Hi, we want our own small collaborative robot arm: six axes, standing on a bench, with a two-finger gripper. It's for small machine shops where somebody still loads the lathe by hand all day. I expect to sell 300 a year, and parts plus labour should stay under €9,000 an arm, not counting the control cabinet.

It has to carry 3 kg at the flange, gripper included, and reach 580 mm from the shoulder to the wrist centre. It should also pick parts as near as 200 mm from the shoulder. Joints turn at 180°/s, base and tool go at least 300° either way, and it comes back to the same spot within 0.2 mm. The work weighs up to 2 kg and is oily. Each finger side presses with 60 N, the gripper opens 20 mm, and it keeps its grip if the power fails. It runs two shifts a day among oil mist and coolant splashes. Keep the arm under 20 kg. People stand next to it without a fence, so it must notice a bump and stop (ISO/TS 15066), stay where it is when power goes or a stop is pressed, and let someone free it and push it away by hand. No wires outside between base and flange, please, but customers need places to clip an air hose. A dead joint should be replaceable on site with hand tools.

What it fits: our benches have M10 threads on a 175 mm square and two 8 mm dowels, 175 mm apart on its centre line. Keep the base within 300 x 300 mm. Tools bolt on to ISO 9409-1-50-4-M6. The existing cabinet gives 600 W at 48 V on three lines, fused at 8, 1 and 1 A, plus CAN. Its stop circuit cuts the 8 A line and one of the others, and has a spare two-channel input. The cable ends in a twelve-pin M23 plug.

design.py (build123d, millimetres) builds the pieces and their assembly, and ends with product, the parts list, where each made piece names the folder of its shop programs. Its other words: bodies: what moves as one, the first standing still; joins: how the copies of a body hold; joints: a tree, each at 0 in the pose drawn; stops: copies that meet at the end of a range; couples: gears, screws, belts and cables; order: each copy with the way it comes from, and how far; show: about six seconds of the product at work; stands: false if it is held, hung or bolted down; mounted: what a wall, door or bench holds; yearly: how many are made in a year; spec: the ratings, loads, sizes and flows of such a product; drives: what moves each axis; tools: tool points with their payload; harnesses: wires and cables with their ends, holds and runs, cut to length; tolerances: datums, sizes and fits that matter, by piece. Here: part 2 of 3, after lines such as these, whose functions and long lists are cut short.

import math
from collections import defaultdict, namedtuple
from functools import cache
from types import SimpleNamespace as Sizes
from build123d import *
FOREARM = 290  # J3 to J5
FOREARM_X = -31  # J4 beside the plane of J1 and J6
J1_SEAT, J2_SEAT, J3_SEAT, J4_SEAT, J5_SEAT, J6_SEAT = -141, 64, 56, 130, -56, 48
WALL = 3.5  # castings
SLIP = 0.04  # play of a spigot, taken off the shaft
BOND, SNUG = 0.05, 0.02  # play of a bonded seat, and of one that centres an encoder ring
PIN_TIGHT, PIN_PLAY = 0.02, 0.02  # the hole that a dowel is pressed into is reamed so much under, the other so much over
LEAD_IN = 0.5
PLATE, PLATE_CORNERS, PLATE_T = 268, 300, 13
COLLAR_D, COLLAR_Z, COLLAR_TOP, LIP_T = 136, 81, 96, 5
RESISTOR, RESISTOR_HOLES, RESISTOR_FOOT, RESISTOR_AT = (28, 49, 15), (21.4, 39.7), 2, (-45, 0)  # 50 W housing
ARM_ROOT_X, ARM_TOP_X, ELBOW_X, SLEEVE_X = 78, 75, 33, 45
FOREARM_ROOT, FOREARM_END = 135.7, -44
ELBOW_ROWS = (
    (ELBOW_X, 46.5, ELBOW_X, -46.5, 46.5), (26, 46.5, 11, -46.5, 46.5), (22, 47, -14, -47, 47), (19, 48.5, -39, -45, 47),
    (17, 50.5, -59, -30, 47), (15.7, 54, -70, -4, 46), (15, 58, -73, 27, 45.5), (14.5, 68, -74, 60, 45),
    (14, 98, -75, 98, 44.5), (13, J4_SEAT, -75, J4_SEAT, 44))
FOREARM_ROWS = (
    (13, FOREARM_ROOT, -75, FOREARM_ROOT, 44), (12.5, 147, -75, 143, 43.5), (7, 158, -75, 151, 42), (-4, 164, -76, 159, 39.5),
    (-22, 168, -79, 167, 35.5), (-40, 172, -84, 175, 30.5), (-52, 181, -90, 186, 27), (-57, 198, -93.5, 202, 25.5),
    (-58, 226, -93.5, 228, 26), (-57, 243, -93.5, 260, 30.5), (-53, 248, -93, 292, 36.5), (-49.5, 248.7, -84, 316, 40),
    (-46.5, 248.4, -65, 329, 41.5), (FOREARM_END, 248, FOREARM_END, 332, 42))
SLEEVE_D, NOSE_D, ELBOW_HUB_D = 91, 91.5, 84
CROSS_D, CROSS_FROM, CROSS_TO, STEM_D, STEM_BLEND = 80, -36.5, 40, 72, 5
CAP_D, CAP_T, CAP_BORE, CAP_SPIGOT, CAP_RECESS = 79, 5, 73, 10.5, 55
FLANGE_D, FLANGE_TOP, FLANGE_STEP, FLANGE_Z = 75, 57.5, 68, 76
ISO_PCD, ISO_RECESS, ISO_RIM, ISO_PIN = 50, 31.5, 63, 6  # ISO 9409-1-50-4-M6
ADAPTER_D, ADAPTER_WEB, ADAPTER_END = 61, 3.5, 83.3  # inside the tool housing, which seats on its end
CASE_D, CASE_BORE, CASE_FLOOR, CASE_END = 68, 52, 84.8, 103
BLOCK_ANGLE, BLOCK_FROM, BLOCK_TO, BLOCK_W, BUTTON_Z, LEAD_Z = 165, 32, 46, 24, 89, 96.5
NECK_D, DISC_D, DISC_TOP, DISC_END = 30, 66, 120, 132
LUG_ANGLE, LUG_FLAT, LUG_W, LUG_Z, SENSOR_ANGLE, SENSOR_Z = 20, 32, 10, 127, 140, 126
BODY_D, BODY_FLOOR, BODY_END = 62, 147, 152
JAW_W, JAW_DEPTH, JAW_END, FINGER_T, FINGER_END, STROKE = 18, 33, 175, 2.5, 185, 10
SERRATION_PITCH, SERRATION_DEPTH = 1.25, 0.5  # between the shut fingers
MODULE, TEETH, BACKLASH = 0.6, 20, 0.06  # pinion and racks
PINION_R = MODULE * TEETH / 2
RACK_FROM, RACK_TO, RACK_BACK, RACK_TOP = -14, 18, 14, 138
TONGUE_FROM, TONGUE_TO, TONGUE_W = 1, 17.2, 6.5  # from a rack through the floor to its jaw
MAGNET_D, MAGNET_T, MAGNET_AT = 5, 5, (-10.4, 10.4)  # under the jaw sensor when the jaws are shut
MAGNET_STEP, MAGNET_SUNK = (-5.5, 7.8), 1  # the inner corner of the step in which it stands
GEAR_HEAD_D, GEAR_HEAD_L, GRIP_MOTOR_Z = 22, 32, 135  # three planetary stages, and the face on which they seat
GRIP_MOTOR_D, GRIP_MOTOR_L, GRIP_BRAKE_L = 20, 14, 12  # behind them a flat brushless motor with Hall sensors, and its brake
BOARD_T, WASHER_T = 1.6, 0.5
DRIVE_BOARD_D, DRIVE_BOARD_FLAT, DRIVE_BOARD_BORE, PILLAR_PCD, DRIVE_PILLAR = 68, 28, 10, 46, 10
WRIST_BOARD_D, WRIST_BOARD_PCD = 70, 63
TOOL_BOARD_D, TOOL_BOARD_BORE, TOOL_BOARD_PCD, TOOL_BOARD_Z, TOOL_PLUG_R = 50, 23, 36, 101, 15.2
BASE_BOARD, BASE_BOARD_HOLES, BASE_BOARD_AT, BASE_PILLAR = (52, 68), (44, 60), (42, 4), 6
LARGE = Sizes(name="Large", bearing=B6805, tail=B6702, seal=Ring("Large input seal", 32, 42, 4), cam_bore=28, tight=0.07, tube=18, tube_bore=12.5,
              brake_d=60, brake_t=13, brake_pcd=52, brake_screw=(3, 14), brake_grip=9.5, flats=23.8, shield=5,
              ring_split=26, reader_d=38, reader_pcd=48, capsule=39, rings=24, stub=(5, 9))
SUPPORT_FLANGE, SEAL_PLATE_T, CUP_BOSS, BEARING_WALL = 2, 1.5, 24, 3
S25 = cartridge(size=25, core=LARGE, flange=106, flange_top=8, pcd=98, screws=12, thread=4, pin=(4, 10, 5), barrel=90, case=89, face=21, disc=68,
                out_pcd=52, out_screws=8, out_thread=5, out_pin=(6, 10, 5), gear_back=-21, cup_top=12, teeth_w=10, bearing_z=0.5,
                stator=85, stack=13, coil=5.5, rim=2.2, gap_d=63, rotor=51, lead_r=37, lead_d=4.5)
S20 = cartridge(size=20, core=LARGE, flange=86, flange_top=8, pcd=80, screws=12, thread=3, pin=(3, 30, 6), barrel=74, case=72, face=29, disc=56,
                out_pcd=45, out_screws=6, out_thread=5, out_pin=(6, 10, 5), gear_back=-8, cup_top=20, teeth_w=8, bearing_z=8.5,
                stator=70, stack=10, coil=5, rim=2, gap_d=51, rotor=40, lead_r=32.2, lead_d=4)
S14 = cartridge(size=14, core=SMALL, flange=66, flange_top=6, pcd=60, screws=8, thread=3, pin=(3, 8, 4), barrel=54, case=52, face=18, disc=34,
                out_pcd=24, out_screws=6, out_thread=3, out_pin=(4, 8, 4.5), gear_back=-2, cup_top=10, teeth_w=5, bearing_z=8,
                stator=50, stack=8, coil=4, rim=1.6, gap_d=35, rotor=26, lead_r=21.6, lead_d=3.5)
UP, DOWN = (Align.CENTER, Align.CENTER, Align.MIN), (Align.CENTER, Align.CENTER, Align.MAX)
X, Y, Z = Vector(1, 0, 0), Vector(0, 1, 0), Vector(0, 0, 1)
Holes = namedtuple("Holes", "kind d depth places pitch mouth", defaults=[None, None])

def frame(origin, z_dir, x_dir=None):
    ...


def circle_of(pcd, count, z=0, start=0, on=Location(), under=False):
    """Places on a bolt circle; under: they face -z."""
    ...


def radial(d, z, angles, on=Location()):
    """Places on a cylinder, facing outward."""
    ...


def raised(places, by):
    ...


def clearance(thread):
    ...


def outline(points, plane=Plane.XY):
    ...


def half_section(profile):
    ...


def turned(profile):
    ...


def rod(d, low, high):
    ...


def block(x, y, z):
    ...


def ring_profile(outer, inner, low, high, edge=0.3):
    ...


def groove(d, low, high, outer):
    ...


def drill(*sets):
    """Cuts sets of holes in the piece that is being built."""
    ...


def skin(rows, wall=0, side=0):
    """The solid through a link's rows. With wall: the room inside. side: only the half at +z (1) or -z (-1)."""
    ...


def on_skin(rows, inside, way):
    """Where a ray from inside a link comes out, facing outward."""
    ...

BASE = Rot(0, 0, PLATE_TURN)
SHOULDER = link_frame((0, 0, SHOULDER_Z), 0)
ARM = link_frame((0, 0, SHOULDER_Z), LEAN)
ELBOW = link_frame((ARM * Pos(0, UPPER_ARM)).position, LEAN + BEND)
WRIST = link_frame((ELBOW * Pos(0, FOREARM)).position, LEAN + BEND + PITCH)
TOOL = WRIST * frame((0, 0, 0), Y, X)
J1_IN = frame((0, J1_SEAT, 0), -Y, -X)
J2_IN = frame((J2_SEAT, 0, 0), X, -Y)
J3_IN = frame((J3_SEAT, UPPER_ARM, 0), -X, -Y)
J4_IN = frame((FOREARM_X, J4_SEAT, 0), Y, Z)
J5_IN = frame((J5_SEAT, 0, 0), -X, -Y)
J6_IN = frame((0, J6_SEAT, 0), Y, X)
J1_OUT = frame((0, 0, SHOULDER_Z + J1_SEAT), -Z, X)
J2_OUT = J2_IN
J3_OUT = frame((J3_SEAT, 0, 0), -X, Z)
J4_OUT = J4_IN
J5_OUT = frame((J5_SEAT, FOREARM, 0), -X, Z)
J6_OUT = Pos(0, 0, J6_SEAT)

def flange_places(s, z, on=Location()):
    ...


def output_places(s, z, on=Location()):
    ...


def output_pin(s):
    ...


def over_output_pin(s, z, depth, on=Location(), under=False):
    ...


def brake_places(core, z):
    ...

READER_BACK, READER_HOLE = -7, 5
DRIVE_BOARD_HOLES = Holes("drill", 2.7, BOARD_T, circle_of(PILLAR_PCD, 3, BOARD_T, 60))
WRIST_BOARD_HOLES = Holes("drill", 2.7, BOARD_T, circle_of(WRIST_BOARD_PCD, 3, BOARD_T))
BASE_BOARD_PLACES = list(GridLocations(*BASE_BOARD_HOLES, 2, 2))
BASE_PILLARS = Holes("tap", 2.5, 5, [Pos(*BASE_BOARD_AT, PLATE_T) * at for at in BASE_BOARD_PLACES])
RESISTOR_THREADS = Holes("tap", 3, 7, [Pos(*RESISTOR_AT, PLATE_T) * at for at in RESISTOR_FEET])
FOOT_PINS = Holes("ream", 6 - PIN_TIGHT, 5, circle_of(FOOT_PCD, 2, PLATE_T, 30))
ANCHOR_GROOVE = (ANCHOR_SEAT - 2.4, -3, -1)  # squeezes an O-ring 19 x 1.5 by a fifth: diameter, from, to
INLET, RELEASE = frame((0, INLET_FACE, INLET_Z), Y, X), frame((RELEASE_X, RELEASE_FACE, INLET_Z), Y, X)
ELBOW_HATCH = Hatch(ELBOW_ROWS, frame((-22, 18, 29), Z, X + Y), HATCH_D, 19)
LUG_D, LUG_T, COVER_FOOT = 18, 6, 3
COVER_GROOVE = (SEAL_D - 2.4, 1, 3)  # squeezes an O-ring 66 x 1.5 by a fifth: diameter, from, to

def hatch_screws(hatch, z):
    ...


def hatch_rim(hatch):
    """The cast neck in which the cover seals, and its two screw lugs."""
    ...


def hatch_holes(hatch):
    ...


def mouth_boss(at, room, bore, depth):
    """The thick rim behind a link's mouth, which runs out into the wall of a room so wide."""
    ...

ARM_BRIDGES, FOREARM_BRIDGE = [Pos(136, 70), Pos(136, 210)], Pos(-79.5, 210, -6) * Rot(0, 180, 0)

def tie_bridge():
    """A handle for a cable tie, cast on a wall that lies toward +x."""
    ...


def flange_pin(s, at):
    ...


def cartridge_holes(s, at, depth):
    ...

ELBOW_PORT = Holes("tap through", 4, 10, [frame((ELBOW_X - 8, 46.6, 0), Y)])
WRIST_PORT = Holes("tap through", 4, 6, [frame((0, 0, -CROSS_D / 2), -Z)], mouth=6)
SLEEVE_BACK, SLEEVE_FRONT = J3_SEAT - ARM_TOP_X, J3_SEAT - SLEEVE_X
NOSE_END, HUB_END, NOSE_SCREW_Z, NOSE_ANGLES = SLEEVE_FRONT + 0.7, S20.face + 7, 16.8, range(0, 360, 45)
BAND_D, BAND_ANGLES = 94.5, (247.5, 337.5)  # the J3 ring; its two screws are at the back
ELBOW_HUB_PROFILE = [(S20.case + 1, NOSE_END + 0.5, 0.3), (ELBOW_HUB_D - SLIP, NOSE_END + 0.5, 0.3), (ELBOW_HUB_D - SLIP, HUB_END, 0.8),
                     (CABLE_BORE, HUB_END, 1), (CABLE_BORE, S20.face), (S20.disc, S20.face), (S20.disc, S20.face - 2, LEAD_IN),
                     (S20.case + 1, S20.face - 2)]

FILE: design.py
ELBOW_HUB_HOLES = [Holes("drill", clearance(5), HUB_END - S20.face, output_places(S20, HUB_END)), over_output_pin(S20, HUB_END, HUB_END - S20.face + 1),
                   Holes("tap through", 2.5, HUB_END - S20.face, circle_of(PILLAR_PCD, 3, HUB_END, 60)),
                   Holes("tap through", 4, 7, radial(ELBOW_HUB_D, NOSE_SCREW_Z, NOSE_ANGLES))]


def make_elbow_hub():
    with BuildPart() as hub:
        revolve(half_section(ELBOW_HUB_PROFILE))
        drill(*ELBOW_HUB_HOLES)
    return hub.part


ELBOW_MOUTH = J3_OUT * Pos(0, 0, NOSE_END) * Rot(180, 0, 0)
NOSE_L = J3_SEAT - NOSE_END - ELBOW_X
NOSE_SCREWS = Holes("sink", 4, 4.5, radial(NOSE_D - 0.6, NOSE_SCREW_Z, NOSE_ANGLES, J3_OUT))  # under the ring
NOSE_PLAY = 0.1
NOSE_THREADS = Holes("tap through", 2, 4, radial(NOSE_D, NOSE_SCREW_Z, BAND_ANGLES, J3_OUT))
THROAT_D, THROAT_L = 76, 5.5  # behind the hub; it ends short of the wall on which the hatch's O-ring seals
ELBOW_HOLES = [Holes("bore", ELBOW_HUB_D, HUB_END - NOSE_END, [ELBOW_MOUTH]), Holes("pocket", THROAT_D, THROAT_L, raised([ELBOW_MOUTH], NOSE_END - HUB_END)),
               *cartridge_holes(S14, J4_IN, 14), *hatch_holes(ELBOW_HATCH)]
ELBOW_JIG_HOLES = [NOSE_SCREWS, NOSE_THREADS, ELBOW_PORT]


def elbow_room():
    return skin(ELBOW_ROWS, WALL).cut(mouth_boss(ELBOW_MOUTH, 86, THROAT_D, HUB_END - NOSE_END + 4), mouth_boss(J4_IN, 81, S14.barrel, 11), *hatch_rim(ELBOW_HATCH))


def make_elbow_housing():
    with BuildPart() as housing:
        add(skin(ELBOW_ROWS))
        add(ELBOW_MOUTH * rod(NOSE_D - NOSE_PLAY, -NOSE_L, 0))
        add(elbow_room(), mode=Mode.SUBTRACT)
        drill(*ELBOW_HOLES, *ELBOW_JIG_HOLES)
    return housing.part


# A hub is screwed to each of the outputs of J4 and J5. Its whole back half runs on as a foot, which lies on a pad in the front half's seam face,
# on three screws and two dowels. at: its cartridge; plan, screws and pins: in the seam; ears: screws in a second, lower foot across the axis
Hub = namedtuple("Hub", "at plan screws ears pins")
HUB_W, HUB_CORNER, HUB_BORE, FOOT_GRIP, FOOT_BLEND, SOLE_BLEND = 38, 14, 13, 14, 7.5, 3
HUB_FROM, HUB_TO, FOOT_T = S14.face - 2, S14.face + 8, HUB_W / 2
FOREARM_HUB = Hub(J4_OUT, [(0, 146), (0, 153), (-3, 156), (-50, 156), (-50, 166), (-63, 179), (-73, 179), (-64.5, 158), (-64.5, 146)],
                  [(-58, 152), (-61, 168)], [(-4.5, 151)], [(-59.5, 160), (-67.5, 175)])
WRIST_HUB = Hub(J5_OUT, [(-72, 309), (-82, 309), (-82, 281), (-84, 275), (-84, 256), (-80, 228), (-71, 228), (-66, 248), (-66, 257), (-72, 261)],
                [(-77.5, 260), (-72.5, 250), (-75.5, 239.5)], [], [(-79.5, 252), (-75.5, 232)])
HUB_SINKS = Holes("flat", 6, 6.2, output_places(S14, HUB_TO + 2))


def hub_holes(hub):
    on_foot = lambda spots, z, out: [hub.at.inverse() * frame((x, y, z), out) for x, y in spots]
    return [Holes("drill", HUB_BORE, HUB_TO - HUB_FROM, [frame((0, 0, HUB_FROM), -Z)]), Holes("bore", S14.disc, 2, [frame((0, 0, HUB_FROM), -Z)]),
            Holes("drill", clearance(3), HUB_TO - S14.face, [at * Rot(180, 0, 0) for at in output_places(S14, S14.face)]),
            over_output_pin(S14, S14.face, HUB_TO - HUB_FROM, under=True), HUB_SINKS,
            Holes("drill", clearance(5), FOOT_GRIP, on_foot(hub.screws + hub.ears, 0, -Z)), Holes("flat", 9, FOOT_T - FOOT_GRIP, on_foot(hub.screws, FOOT_T, Z)),
            Holes("ream", 4 + PIN_PLAY, 6, on_foot(hub.pins, 0, -Z))]


def hub_plan(hub):
    with BuildSketch() as plan:
        Polygon(*hub.plan, align=None)
        points = [Vector(p) for p in hub.plan]
        hollow = [b for a, b, c in zip(points, points[1:] + points, points[2:] + points) if (b - a).cross(c - b).Z < 0]
        fillet([plan.vertices().sort_by_distance(corner)[0] for corner in hollow], FOOT_BLEND)
    return hub.at.inverse() * plan.sketch


def hub_outline(hub):
    """Seen along the joint's axis, without the blends under the sole."""
    plan = hub_plan(hub).bounding_box()
    with BuildSketch() as side:
        RectangleRounded(HUB_W, HUB_W, HUB_CORNER)
        Rectangle(FOOT_T, -plan.min.Y, align=(Align.MIN, Align.MAX))
        if hub.ears:
            Rectangle(FOOT_GRIP, plan.max.Y, align=Align.MIN)
            fillet(side.vertices().sort_by_distance((FOOT_GRIP, HUB_W / 2, 0))[0], FOOT_BLEND)
    return side.sketch


def foot_sides(hub):
    return (-1, 1) if hub.ears else (-1,)


def make_hub(hub):
    plan, side = hub_plan(hub), hub_outline(hub)
    with BuildPart() as piece:
        extrude(plan, FOOT_T, dir=X)
        extrude(side, 2 * HUB_TO, mode=Mode.INTERSECT)
        with BuildSketch(Plane.XY.offset(HUB_FROM)) as disc:
            add(side & Rectangle(HUB_W, HUB_W + 2 * SOLE_BLEND + 1, mode=Mode.PRIVATE))
            fillet([disc.vertices().sort_by_distance((0, sign * HUB_W / 2, 0))[0] for sign in foot_sides(hub)], SOLE_BLEND)
        extrude(amount=HUB_TO - HUB_FROM)
        drill(*hub_holes(hub), Holes("drill", HUB_BORE, 2, [Pos(0, 0, HUB_TO)], mouth=HUB_BORE + 2))
    return piece.part


# The halves meet on flange sealant, two dowels and five screws from the back
SHELL_SCREWS, SHELL_PINS = [(6, 143), (-83, 189), (-65, 216), (-51, 252), (-51, 328)], [(-24, 163), (-77, 317)]
SHELL_GRIP = 6  # the heads' height above the seam
SHELL_NOTCHES = [(Vector(SHELL_SCREWS[k]), Vector(SHELL_SCREWS[k]) + out * 7) for k, out in ((0, X), (-1, Y))]  # open two counterbores where the skin is steep
FOREARM_MOUTH, FOREARM_EYE = frame((FOREARM_X, FOREARM_ROOT, 0), -Y, Z), frame((FOREARM_END, FOREARM, 0), X, Z)
HUB_ROOM = Holes("pocket", HUB_W + 6, HUB_TO - S14.face + 2, [hub.at * Pos(0, 0, S14.face - 1) * Rot(180, 0, 0) for hub in (FOREARM_HUB, WRIST_HUB)])
HEAD_ROOM = Holes("pocket", S14.flange + 2, 4.3, [FOREARM_MOUTH])  # the forearm turns round the screw heads of the J4 flange
JOINT_LIP_D = {4: 82, 5: 73}  # bores in the forearm's mouth and eye, in which the lips of J4 and J5 run; cut with the halves screwed together
LIP_WAYS = [Holes("pocket", JOINT_LIP_D[n], 3, [at]) for n, at in ((4, FOREARM_MOUTH), (5, FOREARM_EYE))]
FOREARM_BORES = [Holes("pocket", S14.flange + 2, 22, [FOREARM_EYE]), Holes("pocket", S14.case + 3, 7, raised([FOREARM_EYE], -22)), HEAD_ROOM, HUB_ROOM, *LIP_WAYS]


def crown(x, y):
    """The forearm's height above its seam, to the next millimetre and clear of a counterbore's rim."""
    return math.ceil(on_skin(FOREARM_ROWS, (x, y, 0), Z).position.Z) + 6


PAD_PINS = Holes("ream", 4 - PIN_TIGHT, 5, [Pos(x, y) for x, y in FOREARM_HUB.pins + WRIST_HUB.pins])
SEAM_PINS = Holes("ream", 3 - PIN_TIGHT, 4.5, [Pos(x, y) for x, y in SHELL_PINS])
FOREARM_FRONT_HOLES = [Holes("tap", 5, 12, [Pos(x, y) for x, y in FOREARM_HUB.screws + FOREARM_HUB.ears + WRIST_HUB.screws]), PAD_PINS, SEAM_PINS,
                       Holes("tap", 3, 7, [Pos(x, y) for x, y in SHELL_SCREWS])]
FOREARM_BACK_HOLES = [*[Holes("flat", 6, crown(x, y) - SHELL_GRIP, [Pos(x, y, crown(x, y))]) for x, y in SHELL_SCREWS],
                      Holes("drill", clearance(3), SHELL_GRIP, [frame((x, y, 0), -Z) for x, y in SHELL_SCREWS]),
                      Holes("ream", 3 + PIN_PLAY, 4, [frame((x, y, 0), -Z) for x, y in SHELL_PINS])]


def forearm_room(side):
    tall = (-60, 60)
    eye = block((-110, 0), (FOREARM - 18, 350), tall) + FOREARM_EYE * rod(100, -4, 1)
    eye -= block((-110, J5_SEAT - HUB_TO), (240, FOREARM + 8), (-8, 8))  # the wires' way
    bosses = [Pos(x, y) * rod(11, *tall) for x, y in SHELL_SCREWS[:-1]] + [Pos(*SHELL_PINS[0]) * rod(9, *tall), Pos(*SHELL_SCREWS[0]) * block((0, 13), (-4, 6), tall)]
    if side < 0:
        pads = [Solid.extrude(outline(hub.plan, Plane.XY.offset(3)), Z * -60) for hub in (FOREARM_HUB, WRIST_HUB)]
        clear = [J4_OUT * rod(160, 0, S14.face - 1), *[at * block(tall, (-HUB_ROOM.d / 2 - 0.2, HUB_ROOM.d / 2 + 0.2), tall) for at in HUB_ROOM.places]]
        webs = [block((-90, -60), (148, 178), (-57, 3)), block((-8, 20), (148, 155), (-57, 3)),  # from the pads to the wall
                block((-110, -55), (229, 246), (-57, -8)), block((-110, -73), (240, FOREARM - 17), (-57, -8))]
        bosses += [*[part for pad in pads for part in pad.cut(*clear).solids()], *webs, FOREARM_BRIDGE * tie_bridge()]
    else:
        eye -= block((-110, -60), (240, FOREARM - 8), (-3, FOOT_T + 2.5))
    return Pos(0, 0, -0.1 * side) * Compound(skin(FOREARM_ROWS, WALL).cut(eye, *bosses).solids())


def make_forearm_half(side):
    with BuildPart() as half:
        add(skin(FOREARM_ROWS, side=side))
        add(forearm_room(side), mode=Mode.SUBTRACT)
        drill(*FOREARM_BORES, *(FOREARM_BACK_HOLES if side > 0 else FOREARM_FRONT_HOLES))
        if side > 0:
            with BuildSketch(Plane.XY.offset(SHELL_GRIP)):
                for screw, outside in SHELL_NOTCHES:
                    SlotCenterPoint((screw + outside) / 2, outside, FOREARM_BACK_HOLES[0].d)
            extrude(amount=FOREARM_ROWS[0][4], mode=Mode.SUBTRACT)
    return half.part


CAP = frame((CROSS_TO, 0, 0), X, -Y)
CAP_SCREW_Z, CAP_ANGLES = -4.5, (-40, -90)  # at the back, outside the O-ring
CAP_SCREWS = Holes("sink", 3, 4.5, radial(CROSS_D - 0.3, CAP_SCREW_Z, CAP_ANGLES, CAP))
WRIST_HOLES = [*cartridge_holes(S14, J5_IN, 25), *cartridge_holes(S14, J6_IN, 26), Holes("bore", CAP_BORE, CAP_SPIGOT + 3, [CAP]), CAP_SCREWS, WRIST_PORT]


@cache
def wrist_skin():
    with BuildPart() as tee:
        add(CAP * rod(CROSS_D, -100, 20))
        add(J6_IN * rod(STEM_D, -J6_SEAT, 0))
        fillet(tee.edges().filter_by(GeomType.BSPLINE), STEM_BLEND)
        add(block((CROSS_FROM, CROSS_TO), (-60, 60), (-60, 60)), mode=Mode.INTERSECT)
    return tee.part


def wrist_room():
    far, near = CROSS_FROM + 5 - CROSS_TO, -CAP_SPIGOT - 2.5
    return CAP * turned([(0, far), (CROSS_D - 9, far, 3), (CROSS_D - 9, near, 1), (0, near)]) + J6_IN * turned([(0, -J6_SEAT), (62, -J6_SEAT), (62, -15, 3), (0, -15)])


def make_wrist_housing():
    with BuildPart() as housing:
        add(wrist_skin())
        add(J5_IN * rod(S14.flange - SLIP, J5_SEAT - CROSS_FROM, 0))
        add(wrist_room(), mode=Mode.SUBTRACT)
        drill(*WRIST_HOLES)
    return housing.part


CAP_GROOVE = (CAP_BORE - 2.4, -9, -7)  # squeezes an O-ring 70 x 1.5 by a fifth: diameter, from, to
CAP_LINE = (CAP_D - 0.8, 1.5, 2.1)
CAP_RELIEF = 1.7  # a chamfer that clears the solder joints of the board's plugs
CAP_PROFILE = [(0, 2), (CAP_RECESS, 2), (CAP_RECESS, -CAP_SPIGOT, CAP_RELIEF), (CAP_BORE - SLIP, -CAP_SPIGOT, LEAD_IN), (CAP_BORE - SLIP, 0), (CAP_D, 0, 0.6),
               (CAP_D, CAP_T - 2), (CAP_D - 1.5, CAP_T - 0.6), (CAP_D - 5, CAP_T), (0, CAP_T)]
CAP_HOLES = [Holes("tap", 2.5, 5.5, circle_of(WRIST_BOARD_PCD, 3, -CAP_SPIGOT, under=True)),
             Holes("tap", 3, 5.5, radial(CAP_BORE, CAP_SCREW_Z, CAP_ANGLES))]


def make_wrist_cap():
    with BuildPart() as cap:
        revolve(half_section(CAP_PROFILE))
        for cut in (CAP_GROOVE, CAP_LINE):
            revolve(groove(*cut, CAP_D + 1), mode=Mode.SUBTRACT)
        drill(*CAP_HOLES)
    return cap.part


# Joint rings, each in its cartridge's coordinates, held by set screws. That of J3 has two sunk screws, and slides over the sleeve
# by hand to bare the nose's screws.
RING_PROFILES = {
    2: [(S25.flange, 0, LEAD_IN), (119, 0, 0.6), (119, 8), (112, ARM_ROOT_X - J2_SEAT - 0.7), (S25.flange, ARM_ROOT_X - J2_SEAT - 0.7, 0.3)],
    3: ring_profile(BAND_D, NOSE_D, SLEEVE_FRONT, J3_SEAT - ELBOW_X),
    4: ring_profile(89, S14.flange, 0, FOREARM_ROOT - J4_SEAT - 0.7, LEAD_IN),
    5: ring_profile(85, S14.flange, J5_SEAT - CROSS_FROM, J5_SEAT - FOREARM_END - 0.6, LEAD_IN),
    6: ring_profile(78, S14.flange, 0, FLANGE_TOP - J6_SEAT - 0.6, LEAD_IN)}
RING_HOLES = {
    2: Holes("tap through", 4, 7, radial(119, 4.5, (60, 120))),
    3: Holes("sink", 2, 1.6, radial(BAND_D - 0.15, NOSE_SCREW_Z, BAND_ANGLES)),
    4: Holes("tap through", 3, 12, radial(89, 2.5, (-30, 30))),
    5: Holes("tap through", 3, 10, radial(85, J5_SEAT - CROSS_FROM + 3.5, (60, 120))),
    6: Holes("tap through", 4, 7, radial(78, 4.3, (0, 90, 180, 270)), mouth=6)}


def make_joint_ring(joint):
    with BuildPart() as ring:
        revolve(half_section(RING_PROFILES[joint]))
        drill(RING_HOLES[joint])
    return ring.part


def make_joint_lip(joint):
    """Bonded on the front of its joint ring. Its thin edge points to the oil and runs greased in the forearm."""
    d, z = JOINT_LIP_D[joint], RING_PROFILES[joint][2][1]
    with BuildPart() as lip:
        revolve(half_section([(d - 7, z), (d - 3, z), (d - 3, z + 2.3), (d + 0.4, z + 1), (d + 0.4, z + 1.4), (d - 3, z + 3.1), (d - 7, z + 3.1)]))
    return lip.part


# ================================================================ tool flange and gripper, z down from the wrist centre
J6_FACE, FLANGE_WEB = J6_SEAT + S14.face, 3.8
FLANGE_PROFILE = [(58, FLANGE_TOP, 0.3), (FLANGE_D, FLANGE_TOP, LEAD_IN), (FLANGE_D, FLANGE_STEP, LEAD_IN), (ISO_RIM, FLANGE_STEP),
                  (ISO_RIM, FLANGE_Z, 1), (ISO_RECESS, FLANGE_Z, LEAD_IN), (ISO_RECESS, J6_FACE + FLANGE_WEB), (13, J6_FACE + FLANGE_WEB, 1),
                  (13, J6_FACE), (S14.disc, J6_FACE), (S14.disc, J6_FACE - 2, LEAD_IN), (58, J6_FACE - 2)]
J6_SCREWS = Holes("drill", clearance(3), FLANGE_WEB, output_places(S14, J6_FACE + FLANGE_WEB))
J6_SINKS = Holes("flat", 6, 1.7, J6_SCREWS.places)  # the heads leave the recess its standard 6 mm
FLANGE_PIN = Holes("ream", ISO_PIN, 7, circle_of(ISO_PCD, 1, FLANGE_Z))
FLANGE_HOLES = [J6_SCREWS, J6_SINKS, over_output_pin(S14, J6_FACE + FLANGE_WEB, FLANGE_WEB + 1),
                Holes("tap through", 6, FLANGE_Z - J6_FACE + 2, circle_of(ISO_PCD, 4, FLANGE_Z, 45)), FLANGE_PIN]
FLANGE_LINES = [(FLANGE_D - 0.6, z, z + 0.6) for z in (59.5, 65)]


def make_tool_flange():
    """Its face is to ISO 9409-1-50-4-M6."""
    with BuildPart() as flange:
        revolve(half_section(FLANGE_PROFILE))
        for line in FLANGE_LINES:
            revolve(groove(*line, FLANGE_D + 1), mode=Mode.SUBTRACT)
        drill(*FLANGE_HOLES)
    return flange.part


# The adapter stays on the flange. The gripper comes off it closed, after three sunk screws at the back;
# its tower, which covers the motor's back, passes the adapter, and spring pins on it meet the rings of a socket in the flange's middle
CONTACT_D, CONTACT_STUB, CONTACT_TAIL = 12, 8, 3.2
TOWER_D, TOWER_BORE, TOWER_TOP, TOWER_ROOF = 27.5, 25, FLANGE_Z - 4.2, 1.2
CASE_SCREW_Z, CASE_ANGLES = 79.8, (195, 285, 15)
ADAPTER_PROFILE = [(TOWER_D + 0.5, FLANGE_Z - 2.8, 0.3), (ISO_RECESS - SLIP, FLANGE_Z - 2.8, LEAD_IN), (ISO_RECESS - SLIP, FLANGE_Z), (ADAPTER_D - SLIP, FLANGE_Z, 0.3),
                   (ADAPTER_D - SLIP, ADAPTER_END, LEAD_IN), (TOWER_D + 0.5, ADAPTER_END, 1)]
ADAPTER_SCREWS = Holes("drill", clearance(6), ADAPTER_WEB, circle_of(ISO_PCD, 4, FLANGE_Z + ADAPTER_WEB, 45))
ADAPTER_HOLES = [Holes("flat", 14, ADAPTER_END - FLANGE_Z - ADAPTER_WEB, circle_of(ISO_PCD, 4, ADAPTER_END, 45)), ADAPTER_SCREWS,
                 Holes("ream", ISO_PIN + PIN_PLAY, ADAPTER_END - FLANGE_Z + 1, circle_of(ISO_PCD, 1, ADAPTER_END)),
                 Holes("tap", 3, 8, radial(ADAPTER_D, CASE_SCREW_Z, CASE_ANGLES))]


def make_tool_adapter():
    with BuildPart() as adapter:
        revolve(half_section(ADAPTER_PROFILE))
        drill(*ADAPTER_HOLES)
    return adapter.part


def make_tool_socket():
    """Flush with the floor of the flange's recess."""
    top = J6_FACE + FLANGE_WEB
    with BuildPart() as socket:
        revolve(half_section([(0, J6_FACE - 1), (CONTACT_STUB - BOND, J6_FACE - 1), (CONTACT_STUB - BOND, J6_FACE), (CONTACT_D, J6_FACE), (CONTACT_D, top, 0.3), (0, top)]))
    return socket.part


def make_tool_plug():
    rings = J6_FACE + FLANGE_WEB
    with BuildPart() as plug_body:
        add(rod(CONTACT_D, rings + 1, TOWER_TOP))
        add(rod(CONTACT_STUB - BOND, TOWER_TOP, TOWER_TOP + CONTACT_TAIL))
        add([Rot(0, 0, 120 * k) * Pos(1.6 * k, 0) * rod(1, rings, rings + 1) for k in range(4)])
    return plug_body.part


LID_PCD, LID_T, LEAD_HOLE = 58, 3, 4
CASE_PROFILE = [(CONTACT_STUB, TOWER_TOP), (TOWER_D, TOWER_TOP, LEAD_IN), (TOWER_D, FLANGE_Z), (STEM_D, FLANGE_Z, LEAD_IN), (CASE_D, CASE_END, LEAD_IN),
                (CASE_BORE, CASE_END, 0.3), (CASE_BORE, CASE_FLOOR), (TOWER_BORE, CASE_FLOOR, 0.8), (TOWER_BORE, TOWER_TOP + TOWER_ROOF),
                (CONTACT_STUB, TOWER_TOP + TOWER_ROOF)]
CASE_MOAT = (TOWER_D, FLANGE_Z, ADAPTER_END, ADAPTER_D)  # takes the adapter, and seats on its end
CASE_SCREWS = Holes("sink", 3, 5.5, radial(STEM_D - 1.2, CASE_SCREW_Z, CASE_ANGLES))
SPOT_ANGLE, SPOT_R, SPOT_Z = 141, 34.2, 85  # a round spot face beside the lead's outlet
CASE_HOLES = [Holes("tap", 2.5, 6, circle_of(LID_PCD, 4, CASE_END)), Holes("flat", 11, 2, radial(2 * SPOT_R + 4, SPOT_Z, [SPOT_ANGLE])),
              Holes("tap through", 8, 7, radial(2 * BLOCK_FROM, BUTTON_Z, [BLOCK_ANGLE]), 1),
              Holes("drill", LEAD_HOLE, 7, radial(2 * BLOCK_FROM, LEAD_Z, [BLOCK_ANGLE]))]


def make_tool_housing():
    with BuildPart() as case:
        revolve(half_section(CASE_PROFILE))
        revolve(groove(*CASE_MOAT), mode=Mode.SUBTRACT)
        chamfer(case.edges().sort_by_distance((ADAPTER_D / 2 - 1, 1, FLANGE_Z - 1))[0], LEAD_IN)
        add(Rot(0, 0, BLOCK_ANGLE) * block((BLOCK_FROM, BLOCK_TO), (-BLOCK_W / 2 - 0.1, BLOCK_W / 2 + 0.1), (FLANGE_Z, CASE_END)), mode=Mode.SUBTRACT)
        drill(*CASE_HOLES, CASE_SCREWS)
    return case.part


OUTLET_X = 39
OUTLET_SCREWS = Holes("tap", 2.5, 5.2, [frame((OUTLET_X, -BLOCK_W / 2, z), -Y) for z in (81, 88.5)])
BLOCK_TOP, BLOCK_SLOT = FLANGE_Z + 1, (18, 4.4, 9.5)  # the wires' way to the outlet: long, wide, deep
BLOCK_HOLES = [Holes("drill", 8.2, BLOCK_TO - BLOCK_FROM, [frame((BLOCK_FROM, 0, BUTTON_Z), -X)]), OUTLET_SCREWS,
               Holes("drill", LEAD_HOLE, 6, [frame((OUTLET_X, -BLOCK_W / 2, LEAD_Z), -Y)])]


def make_connector_block():
    with BuildPart() as side_block:
        add(block((BLOCK_FROM, BLOCK_TO), (-BLOCK_W / 2, BLOCK_W / 2), (BLOCK_TOP, CASE_END)))
        with BuildSketch(Plane.YZ.offset(BLOCK_FROM)):
            with Locations((0, LEAD_Z)):
                SlotOverall(*BLOCK_SLOT[:2])
        extrude(amount=BLOCK_SLOT[2], mode=Mode.SUBTRACT)
        drill(*BLOCK_HOLES)
    return side_block.part


BUSH_L = 5  # nylon, in both holes that the sensor's lead passes


def make_lead_bush():
    with BuildPart() as bush:
        Cylinder((LEAD_HOLE - BOND) / 2, BUSH_L, align=DOWN)
        Hole(1.5)
    return bush.part


def make_push_button():
    with BuildPart() as button:
        revolve(half_section([(0, -20), (8, -20, LEAD_IN), (8, 0), (13.5, 0), (13.5, 4, 0.8), (11.5, 4), (11.5, 6, 0.6), (8.5, 6), (8.5, 5.4),
                              (7.5, 5.4), (7.5, 6.4, 0.4), (0, 6.4)]))
    return button.part


OUTLET_Y, LEAD_D, LEAD_BORE = -BLOCK_W / 2 - 5, 5.6, 3.8


def make_lead_outlet():
    with BuildPart() as outlet:
        with BuildSketch(Plane.XZ.offset(BLOCK_W / 2)):
            with Locations((OUTLET_X, 89.5)):
                RectangleRounded(10, 23, 3)
        extrude(amount=1.5)
        add(Pos(OUTLET_X, OUTLET_Y) * turned([(0, 92.5), (8, 92.5, 1.5), (8, CASE_END, LEAD_IN), (0, CASE_END)]))
        drill(Holes("drill", clearance(2.5), 1.5, raised(OUTLET_SCREWS.places, 1.5)))
    return outlet.part


SENSOR = radial(DISC_D - 1, SENSOR_Z, [SENSOR_ANGLE])[0]
SENSOR_TAIL = SENSOR * frame((0, 6, 5), Y)


def make_jaw_sensor():
    with BuildPart() as sensor:
        revolve(half_section([(0, -14), (4, -14), (4, -8), (5, -8), (5, 0), (7.5, 0), (7.5, 9, 1), (0, 9)]))
        add(frame((0, 0, 5), Y) * rod(6.5, 0, 6))
    return sensor.part


def lead_path():
    """From the outlet down, round a loop and into the sensor's tail."""
    start = (Rot(0, 0, BLOCK_ANGLE) * Pos(OUTLET_X, OUTLET_Y, CASE_END)).position
    loop = [(Rot(0, 0, angle) * Pos(r, 0, z)).position for angle, r, z in ((142, 46, 114), (148, 55, 123), (160, 56, 127), (166, 47, 127), (159, 40, SENSOR_Z))]
    return Edge.make_spline([start, *loop, SENSOR_TAIL.position], [Z, -SENSOR_TAIL.z_axis.direction])


def make_ribbed_sleeve():
    path, ribs = lead_path(), 17
    with BuildPart() as sleeve:
        sweep(Face(Wire.make_circle(LEAD_D / 2, Plane(path @ 0))), path)
        add([frame(path @ ((k + 0.5) / ribs), path % ((k + 0.5) / ribs)) * rod(LEAD_D + 1.6, -0.8, 0.8) for k in range(ribs)])
        sweep(Face(Wire.make_circle(LEAD_BORE / 2, Plane(path @ 0))), path, mode=Mode.SUBTRACT)
    return sleeve.part


BODY_SCREW_PCD, BODY_PIN_PCD = 44, 42
NECK = (NECK_D, CASE_END + LID_T, 113)
MOTOR_CUP_D, MOTOR_CUP_END = 26, GRIP_MOTOR_Z + 2.5  # reaches into the gripper's body
COUPLING_PROFILE = [(GEAR_HEAD_D + 0.5, TOOL_BOARD_Z, LEAD_IN), (CASE_BORE - SLIP, TOOL_BOARD_Z, LEAD_IN), (CASE_BORE - SLIP, CASE_END),
                    (63, CASE_END), (63, NECK[1]), (NECK_D, NECK[1]), (NECK_D, NECK[2]), (42, NECK[2]), (56, 116), (56, 118), (DISC_D, DISC_TOP),
                    (DISC_D, DISC_END, LEAD_IN), (MOTOR_CUP_D, DISC_END), (MOTOR_CUP_D, MOTOR_CUP_END, LEAD_IN), (10, MOTOR_CUP_END),
                    (10, GRIP_MOTOR_Z), (GEAR_HEAD_D + 0.5, GRIP_MOTOR_Z)]
LID_SCREWS = Holes("drill", clearance(2.5), LID_T, circle_of(LID_PCD, 4, CASE_END, under=True))
GRIP_MOTOR_SCREWS = Holes("sink", 2, MOTOR_CUP_END - GRIP_MOTOR_Z, circle_of(17, 3, MOTOR_CUP_END - 0.1))
LUG_SCREW = radial(2 * LUG_FLAT, LUG_Z, [LUG_ANGLE])
NECK_SCREWS = Holes("tap through", 3, 4, radial(NECK_D, 109.5, (90, 140)))  # they steady the gear motor
BODY_PINS = Holes("ream", 3 - PIN_TIGHT, 5, circle_of(BODY_PIN_PCD, 2, DISC_END, 90))
COUPLING_HOLES = [LID_SCREWS, Holes("flat", 5, 17.5, circle_of(LID_PCD, 4, DISC_END)), GRIP_MOTOR_SCREWS,
                  Holes("tap through", 2.5, NECK[1] - TOOL_BOARD_Z, circle_of(TOOL_BOARD_PCD, 2, TOOL_BOARD_Z, 90, under=True)),
                  Holes("flat", clearance(4), 9, circle_of(BODY_SCREW_PCD, 2, DISC_END)),
                  Holes("tap through", 4, DISC_END - 9 - NECK[2], circle_of(BODY_SCREW_PCD, 2, DISC_END - 9)), BODY_PINS,
                  Holes("tap", 4, 8.5, LUG_SCREW), Holes("flat", 8, 0.5, raised([SENSOR], 0.5)), Holes("tap", 5, 13, [SENSOR]),
                  Holes("flat", 11, 1.8, circle_of(2 * TOOL_PLUG_R, 1, TOOL_BOARD_Z, under=True))]  # room for the pins of the bus plug


def make_coupling():
    with BuildPart() as coupling:
        revolve(half_section(COUPLING_PROFILE))
        add(Rot(0, 0, LUG_ANGLE) * block((LUG_FLAT, DISC_D), (-20, 20), (NECK[2], DISC_END)), mode=Mode.SUBTRACT)
        drill(*COUPLING_HOLES, NECK_SCREWS)
    return coupling.part


LUG_BACK = 41
LUG_OUTLINE = [(LUG_FLAT, DISC_END + 1), (LUG_FLAT, 115.5), (28, 115.5), (28, 111), (LUG_BACK - 2, 111), (LUG_BACK, 113), (LUG_BACK, DISC_END + 1)]
LUG_HOLE = Holes("drill", clearance(4), LUG_BACK - LUG_FLAT, radial(2 * LUG_BACK, LUG_Z, [0]))
LUG_DIMPLES = Holes("flat", 3, 1.5, [frame((LUG_FLAT + 3, side * LUG_W / 2, LUG_Z + 1), Y * side) for side in (1, -1)])


def lug_outline():
    with BuildSketch(Plane.XZ) as side:
        Polygon(*LUG_OUTLINE, align=None)
        fillet(side.vertices().sort_by_distance((*LUG_OUTLINE[1], 0))[0], 1.6)
    return side.sketch

def make_coupling_lug():
    """A hook on the coupling's side, which keeps a tool's hose or lead."""
    with BuildPart() as lug:
        extrude(lug_outline(), LUG_W / 2, both=True)
        drill(LUG_HOLE, LUG_DIMPLES)
    return lug.part


GRIP_MOTOR_THREADS = Holes("tap through", 2, 4.5, circle_of(17, 3, GRIP_MOTOR_Z))
PINION_TOP, PINION_W, PINION_END, PINION_HUB = RACK_TOP, 7, RACK_TOP + 12, 9.5
PINION_SCREW = Holes("tap through", 3, 3.5, radial(PINION_HUB, PINION_END - 2.5, [0]))
PINION_PROFILE = [(4, PINION_TOP), (2 * PINION_R + 2 * MODULE, PINION_TOP), (2 * PINION_R + 2 * MODULE, PINION_TOP + PINION_W),
                  (PINION_HUB, PINION_TOP + PINION_W), (PINION_HUB, PINION_END, 0.3), (4, PINION_END)]


def make_gripper_motor():
    head = GRIP_MOTOR_Z - GEAR_HEAD_L
    back = head - GRIP_MOTOR_L - GRIP_BRAKE_L
    with BuildPart() as motor:
        revolve(half_section([(0, back), (GRIP_MOTOR_D, back, 1), (GRIP_MOTOR_D, head), (GEAR_HEAD_D, head), (GEAR_HEAD_D, GRIP_MOTOR_Z, LEAD_IN),
                              (10 - SLIP, GRIP_MOTOR_Z), (10 - SLIP, GRIP_MOTOR_Z + 2), (4.05, GRIP_MOTOR_Z + 2), (4.05, GRIP_MOTOR_Z - 6),
                              (0, GRIP_MOTOR_Z - 6)]))
        drill(GRIP_MOTOR_THREADS)
    return motor.part


def make_gripper_motor_shaft():
    with BuildPart() as shaft:
        add(rod(3.98, GRIP_MOTOR_Z - 5.9, PINION_END))
        add(block((1.5, 3), (-2, 2), (PINION_TOP + 2, PINION_END)), mode=Mode.SUBTRACT)
    return shaft.part


def tooth_gap():
    """The room between two involute teeth of the pinion, about +x."""
    pressure = math.radians(20)
    base, root, tip = PINION_R * math.cos(pressure), PINION_R - 1.25 * MODULE, PINION_R + 1.2 * MODULE
    at_base = (math.pi * MODULE / 2 + BACKLASH) / (2 * PINION_R) - math.tan(pressure) + pressure
    rolls = [math.acos(base / (base + (tip - base) * k / 4)) for k in range(5)]
    polar = [(root, at_base)] + [(base / math.cos(a), at_base + math.tan(a) - a) for a in rolls]
    flank = [(r * math.cos(a), r * math.sin(a)) for r, a in polar]
    with BuildSketch() as gap:
        with BuildLine():
            Polyline((flank[0][0], 0), *flank[:2])
            Spline(*flank[1:])
            Line(flank[-1], (flank[-1][0], 0))
            mirror(about=Plane.XZ)
        make_face()
    return gap.sketch


def make_pinion():
    with BuildPart() as pinion:
        revolve(half_section(PINION_PROFILE))
        gap = tooth_gap()
        with BuildSketch(Plane.XY.offset(PINION_TOP)):
            with PolarLocations(0, TEETH):
                add(gap)
        extrude(amount=PINION_W, mode=Mode.SUBTRACT)
        drill(PINION_SCREW)
    return pinion.part


# Rack, jaw and finger are drawn for the jaw at +x; the other jaw is the same, turned half round.
# Rack and jaw hold the body's floor between them, and the rack is free above.
GLIDE, GLIDE_HIGH = 0.1, 0.16  # play at each side, and on the floor's thickness
RACK_PITCH, RACK_GAPS = math.pi * MODULE, range(-7, 3)
TONGUE_Y = RACK_BACK - TONGUE_W / 2
JAW_SCREWS = [(8.3, TONGUE_Y), (14, TONGUE_Y)]
MAGNET_SEAT = Holes("flat", MAGNET_D + 2 * BOND, MAGNET_T + 0.3, [frame((*MAGNET_AT, RACK_TOP), -Z)])
MAGNET_FREE = MAGNET_SEAT.depth - MAGNET_SUNK
JAW_TOP, RACK_GRIP = BODY_END + GLIDE_HIGH, 11
HEAD_SEAT, HEAD_ROOM = JAW_TOP - RACK_GRIP, 5.5  # the jaw screws' heads have the room of DIN 974-1 for M2.5
RACK_HOLES = [Holes("drill", clearance(2.5), RACK_GRIP, [Pos(x, y, JAW_TOP) for x, y in JAW_SCREWS]), MAGNET_SEAT]


def head_recess():
    """One step for both heads. It runs out at the rack's back and end, so no thin wall stands beside them."""
    with BuildSketch() as recess:
        with Locations((JAW_SCREWS[0][0] - HEAD_ROOM / 2, TONGUE_Y - HEAD_ROOM / 2)):
            RectangleRounded(RACK_TO, RACK_BACK, HEAD_ROOM / 2, align=Align.MIN)
    return recess.sketch


def magnet_recess():
    """An open step round the magnet, so that the rack's steel doesn't short its field."""
    with BuildSketch() as recess:
        with Locations(MAGNET_STEP):
            RectangleRounded(-RACK_FROM, RACK_BACK, HEAD_ROOM / 2, align=(Align.MAX, Align.MIN))
    return recess.sketch


def tongue_outline(travel=0, play=0):
    """With travel and play: the slot in which it runs, whose two ends stop the jaw."""
    with BuildSketch() as tongue:
        with Locations(((TONGUE_FROM + TONGUE_TO + travel) / 2, TONGUE_Y)):
            SlotOverall(TONGUE_TO - TONGUE_FROM + travel, TONGUE_W + 2 * play)
    return tongue.sketch


def make_magnet():
    with BuildPart() as magnet:
        Cylinder(MAGNET_D / 2, MAGNET_T, align=UP)
    return magnet.part


def make_rack():
    slope, half = math.tan(math.radians(20)), RACK_PITCH / 4 + BACKLASH / 2
    with BuildPart() as rack:
        add(block((RACK_FROM, RACK_TO), (PINION_R - MODULE, RACK_BACK), (RACK_TOP, BODY_FLOOR)))
        extrude(Pos(0, 0, BODY_FLOOR) * tongue_outline(), JAW_TOP - BODY_FLOOR)
        with BuildSketch(Plane.XY.offset(RACK_TOP)):
            with Locations([((k + 0.5) * RACK_PITCH, PINION_R) for k in RACK_GAPS]):
                Polygon(*[(side * (half - slope * y), y) for side, y in ((-1, -MODULE), (1, -MODULE), (1, 1.25 * MODULE), (-1, 1.25 * MODULE))], align=None)
        extrude(amount=BODY_FLOOR - RACK_TOP, mode=Mode.SUBTRACT)
        extrude(Pos(0, 0, RACK_TOP) * head_recess(), HEAD_SEAT - RACK_TOP, mode=Mode.SUBTRACT)
        extrude(Pos(0, 0, RACK_TOP) * magnet_recess(), MAGNET_FREE, mode=Mode.SUBTRACT)
        drill(*RACK_HOLES)
    return rack.part


CHANNEL = (PINION_R - MODULE - 0.3, RACK_BACK + GLIDE)
BEVEL = ((BODY_D / 2, 136), (18.5, BODY_END))
BODY_SINKS = Holes("flat", 7.5, 11, circle_of(BODY_SCREW_PCD, 2, BODY_END))
BODY_HOLES = [Holes("flat", 15, BODY_FLOOR - DISC_END, [frame((0, 0, DISC_END), -Z)]), Holes("drill", clearance(4), BODY_END - DISC_END, BODY_SINKS.places),
              BODY_SINKS, Holes("flat", 3.05, 4, circle_of(BODY_PIN_PCD, 2, DISC_END, 90, under=True)),
              Holes("flat", PINION_HUB + 1.5, PINION_END + 0.6 - DISC_END, [frame((0, 0, DISC_END), -Z)]),
              Holes("pocket", MOTOR_CUP_D + 1, RACK_TOP - DISC_END, [frame((0, 0, DISC_END), -Z)])]
SEAM_X, SEAM_W, SEAM_FLOOR = -25.4, 1, 16.6  # a line down the body at the end of each bevel
# Grease ways to the racks, in the round and in the bevel: the place of each screw plug's face
GREASE_PLUGS = [turn * frame(at, Y) for turn in (Rot(0, 0, 0), Rot(0, 0, 180)) for at in ((-16, 25.6, 137), (0, 23.4, 144.5))]
GREASE_WAYS = [Holes("flat", 3, 3, raised(GREASE_PLUGS, 3)), Holes("drill", 2.05, 12, GREASE_PLUGS), Holes("tap", 2.5, 4, GREASE_PLUGS)]


def make_gripper_body():
    (y0, z0), (y1, z1) = BEVEL
    with BuildPart() as body:
        add(rod(BODY_D, DISC_END, BODY_END))
        for turn in (Rot(0, 0, 0), Rot(0, 0, 180)):
            add(turn * block((-BODY_D, BODY_D), CHANNEL, (DISC_END, BODY_FLOOR)), mode=Mode.SUBTRACT)
            extrude(turn * Pos(0, 0, BODY_FLOOR) * tongue_outline(STROKE, GLIDE), BODY_END - BODY_FLOOR, mode=Mode.SUBTRACT)
            extrude(turn * outline([(y0, z0), (y1, z1), (y0 + 1, z1), (y0 + 1, z0)], Plane.YZ), BODY_D, both=True, mode=Mode.SUBTRACT)
            add(turn * block((SEAM_X - SEAM_W / 2, SEAM_X + SEAM_W / 2), (SEAM_FLOOR, BODY_D), (DISC_END, BODY_END)), mode=Mode.SUBTRACT)
        drill(*BODY_HOLES, *GREASE_WAYS)
    return body.part


JAW_OUTLINE = [(1, JAW_TOP), (JAW_W, JAW_TOP), (JAW_W, 161), (8, JAW_END), (1, JAW_END)]
JAW_POCKETS, JAW_POCKET_DEPTH = ([(9.5, 154), (16.5, 154), (16.5, 159), (9.5, 159)], [(9.5, 160.5), (16.8, 160.5), (9.5, 170.7)]), 1
FINGER_SCREWS = [(4.7, 157), (4.7, 164.5)]
FINGER_THREADS = Holes("tap", 2.5, 6.5, [frame((x, side * JAW_DEPTH / 2, z), Y * side) for x, z in FINGER_SCREWS for side in (1, -1)])
JAW_HOLES = [Holes("tap", 2.5, 6, [frame((x, y, JAW_TOP), -Z) for x, y in JAW_SCREWS]), FINGER_THREADS]
FINGER_FACE, FINGER_EDGE = 0.2, 1.2
FINGER_OUTLINE = [(FINGER_EDGE, 152.5), (8.2, 152.5), (8.2, 173), (6, JAW_END), (3.4, JAW_END), (3.4, FINGER_END), (FINGER_FACE, FINGER_END),
                  (FINGER_FACE, JAW_END), (FINGER_EDGE, JAW_END - 2)]
SERRATIONS = [JAW_END + k * SERRATION_PITCH for k in range(1, round((FINGER_END - JAW_END) / SERRATION_PITCH))]


def jaw_pockets():
    with BuildSketch() as pockets:
        for points in JAW_POCKETS:
            Polygon(*points, align=None)
        fillet(pockets.vertices(), 0.8)
    return pockets.sketch


def make_jaw():
    with BuildPart() as jaw:
        extrude(outline(JAW_OUTLINE, Plane.XZ), JAW_DEPTH / 2, both=True)
        for side in (1, -1):
            extrude(Plane.XZ.offset(side * JAW_DEPTH / 2) * jaw_pockets(), JAW_POCKET_DEPTH, both=True, mode=Mode.SUBTRACT)
        drill(*JAW_HOLES)
    return jaw.part


def make_finger():
    """Its tip is serrated across, to bite through the oil on the work."""
    with BuildPart() as finger:
        with BuildSketch():
            Polygon(*FINGER_OUTLINE, align=None)
            with Locations(FINGER_SCREWS):
                Circle(clearance(2.5) / 2, mode=Mode.SUBTRACT)
            with Locations([(FINGER_FACE, z) for z in SERRATIONS]):
                RegularPolygon(SERRATION_DEPTH, 4, mode=Mode.SUBTRACT)
        extrude(amount=FINGER_T)
    return finger.part


# ================================================================ where each copy sits, and in which order it goes in
PLACES, BODIES, ORDER, JOINS = defaultdict(list), defaultdict(list), [], []


def put(piece, body, at):
    """Places one copy and gives its name."""
    PLACES[piece].append(at)
    BODIES[body].append(f"{piece}-{len(PLACES[piece])}")
    return BODIES[body][-1]


def copies(piece, shape):
    return [at * shape for at in PLACES[piece]]


def point(at):
    return [round(v, 3) for v in at.position]


def way(at, sign=1):
    return [round(v * sign, 6) for v in at.z_axis.direction]


def step(names, along, travel):
    """They come along that frame's z: from +z, or from -z if travel is negative."""
    return {"put": [names] if isinstance(names, str) else names, "from": way(along, math.copysign(1, travel)), "travel": abs(travel)}


def fasten(piece, body, on, places, travel=25):
    steps = defaultdict(list)
    for at in places:
        steps[tuple(way(on * at))].append(put(piece, body, on * at))
    return [{"put": names, "from": list(out), "travel": travel} for out, names in steps.items()]


def group(name, first, *steps):
    ORDER.append({"group": name, "steps": [{"put": [first] if isinstance(first, str) else first}, *steps]})
    return "@" + name


def pinned(piece, body, on, holes, host):
    steps = fasten(piece, body, on, raised(holes.places, -holes.depth), 15)
    JOINS.extend([name, host, "press"] for name in steps[0]["put"])
    return steps


def grommeted(j, piece, at):
    j.grommet, j.grommet_at = put(piece, j.housed_in, at), at
    return step(j.grommet, at, 15)


def boarded(j, foot, grommet="Cable grommet"):
    """A joint's drive board, on three pillars, with a grommet in its middle."""
    j.board_at = foot * Pos(0, 0, DRIVE_PILLAR)
    j.board = put("Drive board" if j.s is S25 else "Elbow drive board", j.housed_in, j.board_at)
    return [*fasten(f"Pillar {DRIVE_PILLAR}", j.housed_in, foot, raised(DRIVE_BOARD_HOLES.places, -BOARD_T)), step(j.board, foot, 20),
            *fasten("Screw M2.5x6", j.housed_in, j.board_at, DRIVE_BOARD_HOLES.places), grommeted(j, grommet, j.board_at)]


def build_cartridge(n, s, at, out, housed_in, carries, slip_ring=False):
    """One joint's gear, motor, brake, encoders and, at J1 to J3, board, built aside. All that is pressed on the shaft is pressed before it goes in.
    at: in its housing; out: as the link that it carries has turned it."""
    c, rotor, j = s.core, f"J{n} rotor", Sizes(n=n, s=s, at=at, out=out, housed_in=housed_in)
    sized = lambda piece, body: put(f"{piece} {s.size}", body, out if body == carries else at)
    cored = lambda piece, body, z: put(f"{c.name} {piece}", body, at * Pos(0, 0, z))
    bearing = lambda size, inner, outer, z: [put(f"{size.name} {ring} ring", body, at * Pos(0, 0, z)) for ring, body in (("inner", inner), ("outer", outer))]
    j.output, j.spline, tube = sized("Crossed roller output", carries), sized("Flexspline", carries), sized("Cable tube", carries)
    gear = [sized("Reducer housing", housed_in), sized("Output seal", housed_in), j.output, j.spline]
    shaft, j.rotor, j.cam = sized("Motor shaft", rotor), sized("Motor rotor", rotor), sized("Wave generator", rotor)
    plate, seal = sized("Seal plate", housed_in), cored("input seal", housed_in, s.gear_back + SEAL_PLATE_T - c.seal.w)
    support, j.stator, j.windings = sized("Stator support", housed_in), sized("Motor stator", housed_in), sized("Motor windings", housed_in)
    front, rear = bearing(c.bearing, rotor, carries, s.bearing_z), bearing(c.bearing, rotor, housed_in, s.rear_bearing_z)
    tail = bearing(c.tail, carries, rotor, s.shaft_end)
    j.brake, disc = cored("brake", housed_in, s.rear), cored("brake disc", rotor, s.rear)
    fast, slow = cored("motor encoder ring", rotor, s.brake_back), cored("output encoder ring", carries, s.brake_back)
    j.reader = cored("encoder reader", housed_in, s.brake_back)
    JOINS.extend([[*pair, "glue"] for pair in ((tube, j.output), (j.rotor, shaft), (j.stator, support), (plate, gear[0]), (slow, tube), (fast, shaft),
                                               (front[1], j.output), (rear[1], support), (tail[0], tube), (tail[1], shaft))])
    JOINS.extend([[seal, plate, "press"], *[[part, shaft, "press"] for part in (j.cam, front[0], rear[0])]])
    cam_set = group(f"J{n} wave generator set", plate, step(seal, at, 15), step(j.cam, at, 25))
    rotor_set = group(f"J{n} rotor set", shaft, step(rear, at, -40), step(j.rotor, at, 60), step(cam_set, at, 50), step(front, at, 20))
    stator_set = group(f"J{n} stator set", support, step([j.stator, j.windings], at, 60))
    steps = [*pinned("Dowel %gx%g" % s.out_pin[:2], carries, out, output_pin(s), j.output), step(tube, at, -50), step(rotor_set, at, -100),
             step(stator_set, at, -90), step(tail, at, -15), step([j.brake, disc], at, -40),
             *fasten("Screw M%gx%g" % c.brake_screw, housed_in, at, brake_places(c, s.rear - c.brake_grip))]
    if slip_ring:
        j.capsule, j.stub = cored("slip ring", carries, s.tube_end), cored("slip ring rotor", housed_in, s.tube_end)
        steps.append(step([j.capsule, j.stub], at, -35))
    steps += [step([fast, slow, j.reader], at, -25), *fasten("Screw M2x6", housed_in, at, circle_of(c.reader_pcd, 2, s.brake_back - 2, 90, under=True))]
    behind = at * Pos(0, 0, s.brake_back) * Rot(180, 0, 0)
    if c is LARGE:
        steps += boarded(j, behind, "Slip ring grommet" if slip_ring else "Cable grommet")
    else:
        steps.append(grommeted(j, "Reader grommet", behind * Pos(0, 0, -READER_BACK - 1)))
    if slip_ring:
        JOINS.extend([[j.capsule, tube, "glue"], [j.stub, j.grommet, "press"]])
    j.group = group(f"J{n} cartridge", gear, *steps)
    return j


def clocked(j, housing, seat):
    return pinned("Dowel %gx%g" % j.s.pin[:2], j.housed_in, Location(), flange_pin(j.s, seat), housing)


def mounted(j, screw, housing=None):
    return [*(clocked(j, housing, j.at) if housing else []), step(j.group, j.at, 115),
            *fasten(screw, j.housed_in, j.at, flange_places(j.s, j.s.flange_top), 45)]


def ringed(j):
    holes = RING_HOLES[j.n]
    screw, length = ("Set screw M4x6", 6) if holes.d == 4 else ("Set screw M3x8", 8)
    sunk = math.hypot(*tuple(holes.places[0].position)[:2]) - (j.s.flange - SLIP) / 2 - length
    return [step(put(f"Joint ring J{j.n}", j.housed_in, j.at), j.at, 50), *fasten(screw, j.housed_in, j.at, raised(holes.places, -sunk))]


def lipped(j):
    lip = put(f"Joint lip J{j.n}", j.housed_in, j.at)
    JOINS.append([lip, f"Joint ring J{j.n}-1", "glue"])
    return [step(lip, j.at, 50)]


def plugged(port, body, on):
    return fasten("Screw plug M4x4", body, on, raised(port.places, -0.2), 8)


def covered(piece, hatch, body, on):
    seat = on * hatch.at
    cover = group(piece.lower(), put(piece, body, on), step(put("Cover O-ring", body, seat * Pos(0, 0, sum(COVER_GROOVE[1:]) / 2)), seat, -15))
    return [step(cover, seat, 40), *fasten("Screw M3x8", body, on, hatch_screws(hatch, COVER_FOOT), 35)]


def capped(at):
    cap, ring = put("Anchor cap", "base", at), put("Anchor O-ring", "base", at * Pos(0, 0, sum(ANCHOR_GROOVE[1:]) / 2))
    JOINS.extend([[ring, cap, "press"], [ring, "Base plate-1", "press"]])
    return step(group(cap.lower(), cap, step(ring, at, -10)), at, 15)


def hubbed(j, piece):
    return [step(put(piece, "forearm", j.out), j.at, 20), *fasten("Screw M3x8", "forearm", j.out, raised(HUB_SINKS.places, -HUB_SINKS.depth))]


def footed(hub):
    return fasten("Screw M5x25", "forearm", ELBOW, [Pos(x, y, FOOT_GRIP) for x, y in hub.screws + hub.ears], 40)


# Base
BASE_BOARD_PLACE, RESISTOR_PLACE = BASE * Pos(*BASE_BOARD_AT, PLATE_T + BASE_PILLAR), BASE * Pos(*RESISTOR_AT, PLATE_T)
plate_set = group("plate", put("Base plate", "base", BASE),
                  *pinned("Dowel 6x10", "base", BASE, FOOT_PINS, "Base plate-1"), step(put("Braking resistor", "base", RESISTOR_PLACE), BASE, 20),
                  *fasten("Screw M3x8", "base", BASE, raised(RESISTOR_THREADS.places, RESISTOR_FOOT)),
                  *fasten(f"Pillar {BASE_PILLAR}", "base", BASE, BASE_PILLARS.places), step(put("Base board", "base", BASE_BOARD_PLACE), BASE, 20),
                  *fasten("Screw M2.5x6", "base", BASE_BOARD_PLACE, raised(BASE_BOARD_PLACES, BOARD_T)))
pedestal_set = group("pedestal", put("Pedestal", "base", BASE), step(put("Base collar", "base", BASE), BASE, 20),
                     step(put("Collar lip", "base", Pos(0, 0, COLLAR_TOP)), BASE, 20), *fasten("Inlet socket", "base", BASE, [INLET]),
                     *fasten("Release button", "base", BASE, [RELEASE]))
JOINS += [["Base collar-1", "Pedestal-1", "press"], ["Collar lip-1", "Base collar-1", "glue"], ["Seal track-1", "Shoulder housing-1", "glue"]]

# Cartridges
J1 = build_cartridge(1, S25, SHOULDER * J1_IN, BASE * J1_OUT, "shoulder", "base", slip_ring=True)
J2 = build_cartridge(2, S25, SHOULDER * J2_IN, ARM * J2_OUT, "shoulder", "upper arm")
J3 = build_cartridge(3, S20, ARM * J3_IN, ELBOW * J3_OUT, "upper arm", "elbow")
J4 = build_cartridge(4, S14, ELBOW * J4_IN, ELBOW * J4_OUT, "elbow", "forearm", slip_ring=True)
J5 = build_cartridge(5, S14, WRIST * J5_IN, ELBOW * J5_OUT, "wrist", "forearm")
J6 = build_cartridge(6, S14, WRIST * J6_IN, TOOL * J6_OUT, "wrist", "tool", slip_ring=True)
J4_DRIVE = Sizes(s=S14, housed_in="elbow")  # its board stands on the elbow hub

# Wrist
WRIST_BOARD_PLACE = WRIST * CAP * Pos(0, 0, -CAP_SPIGOT - WASHER_T) * Rot(180, 0, 0)
cap_set = group("wrist cap", put("Wrist cap", "wrist", WRIST * CAP),
                step(put("Cap O-ring", "wrist", WRIST * CAP * Pos(0, 0, sum(CAP_GROOVE[1:]) / 2)), WRIST * CAP, -20),
                *fasten("Board washer", "wrist", WRIST_BOARD_PLACE, raised(WRIST_BOARD_HOLES.places, -BOARD_T - WASHER_T)),
                step(put("Wrist drive board", "wrist", WRIST_BOARD_PLACE), WRIST_BOARD_PLACE, 20),
                *fasten("Screw M2.5x6", "wrist", WRIST_BOARD_PLACE, WRIST_BOARD_HOLES.places))
wrist_set = group("wrist", put("Wrist housing", "wrist", WRIST), *plugged(WRIST_PORT, "wrist", WRIST),
                  *mounted(J5, "Screw M3x14", "Wrist housing-1"), *ringed(J5), *lipped(J5), *hubbed(J5, "Wrist hub"),
                  *mounted(J6, "Screw M3x14", "Wrist housing-1"), *ringed(J6), step(put("Tool socket", "tool", TOOL), TOOL, 10))

# Gripper
BLOCK, LUG = TOOL * Rot(0, 0, BLOCK_ANGLE), TOOL * Rot(0, 0, LUG_ANGLE)
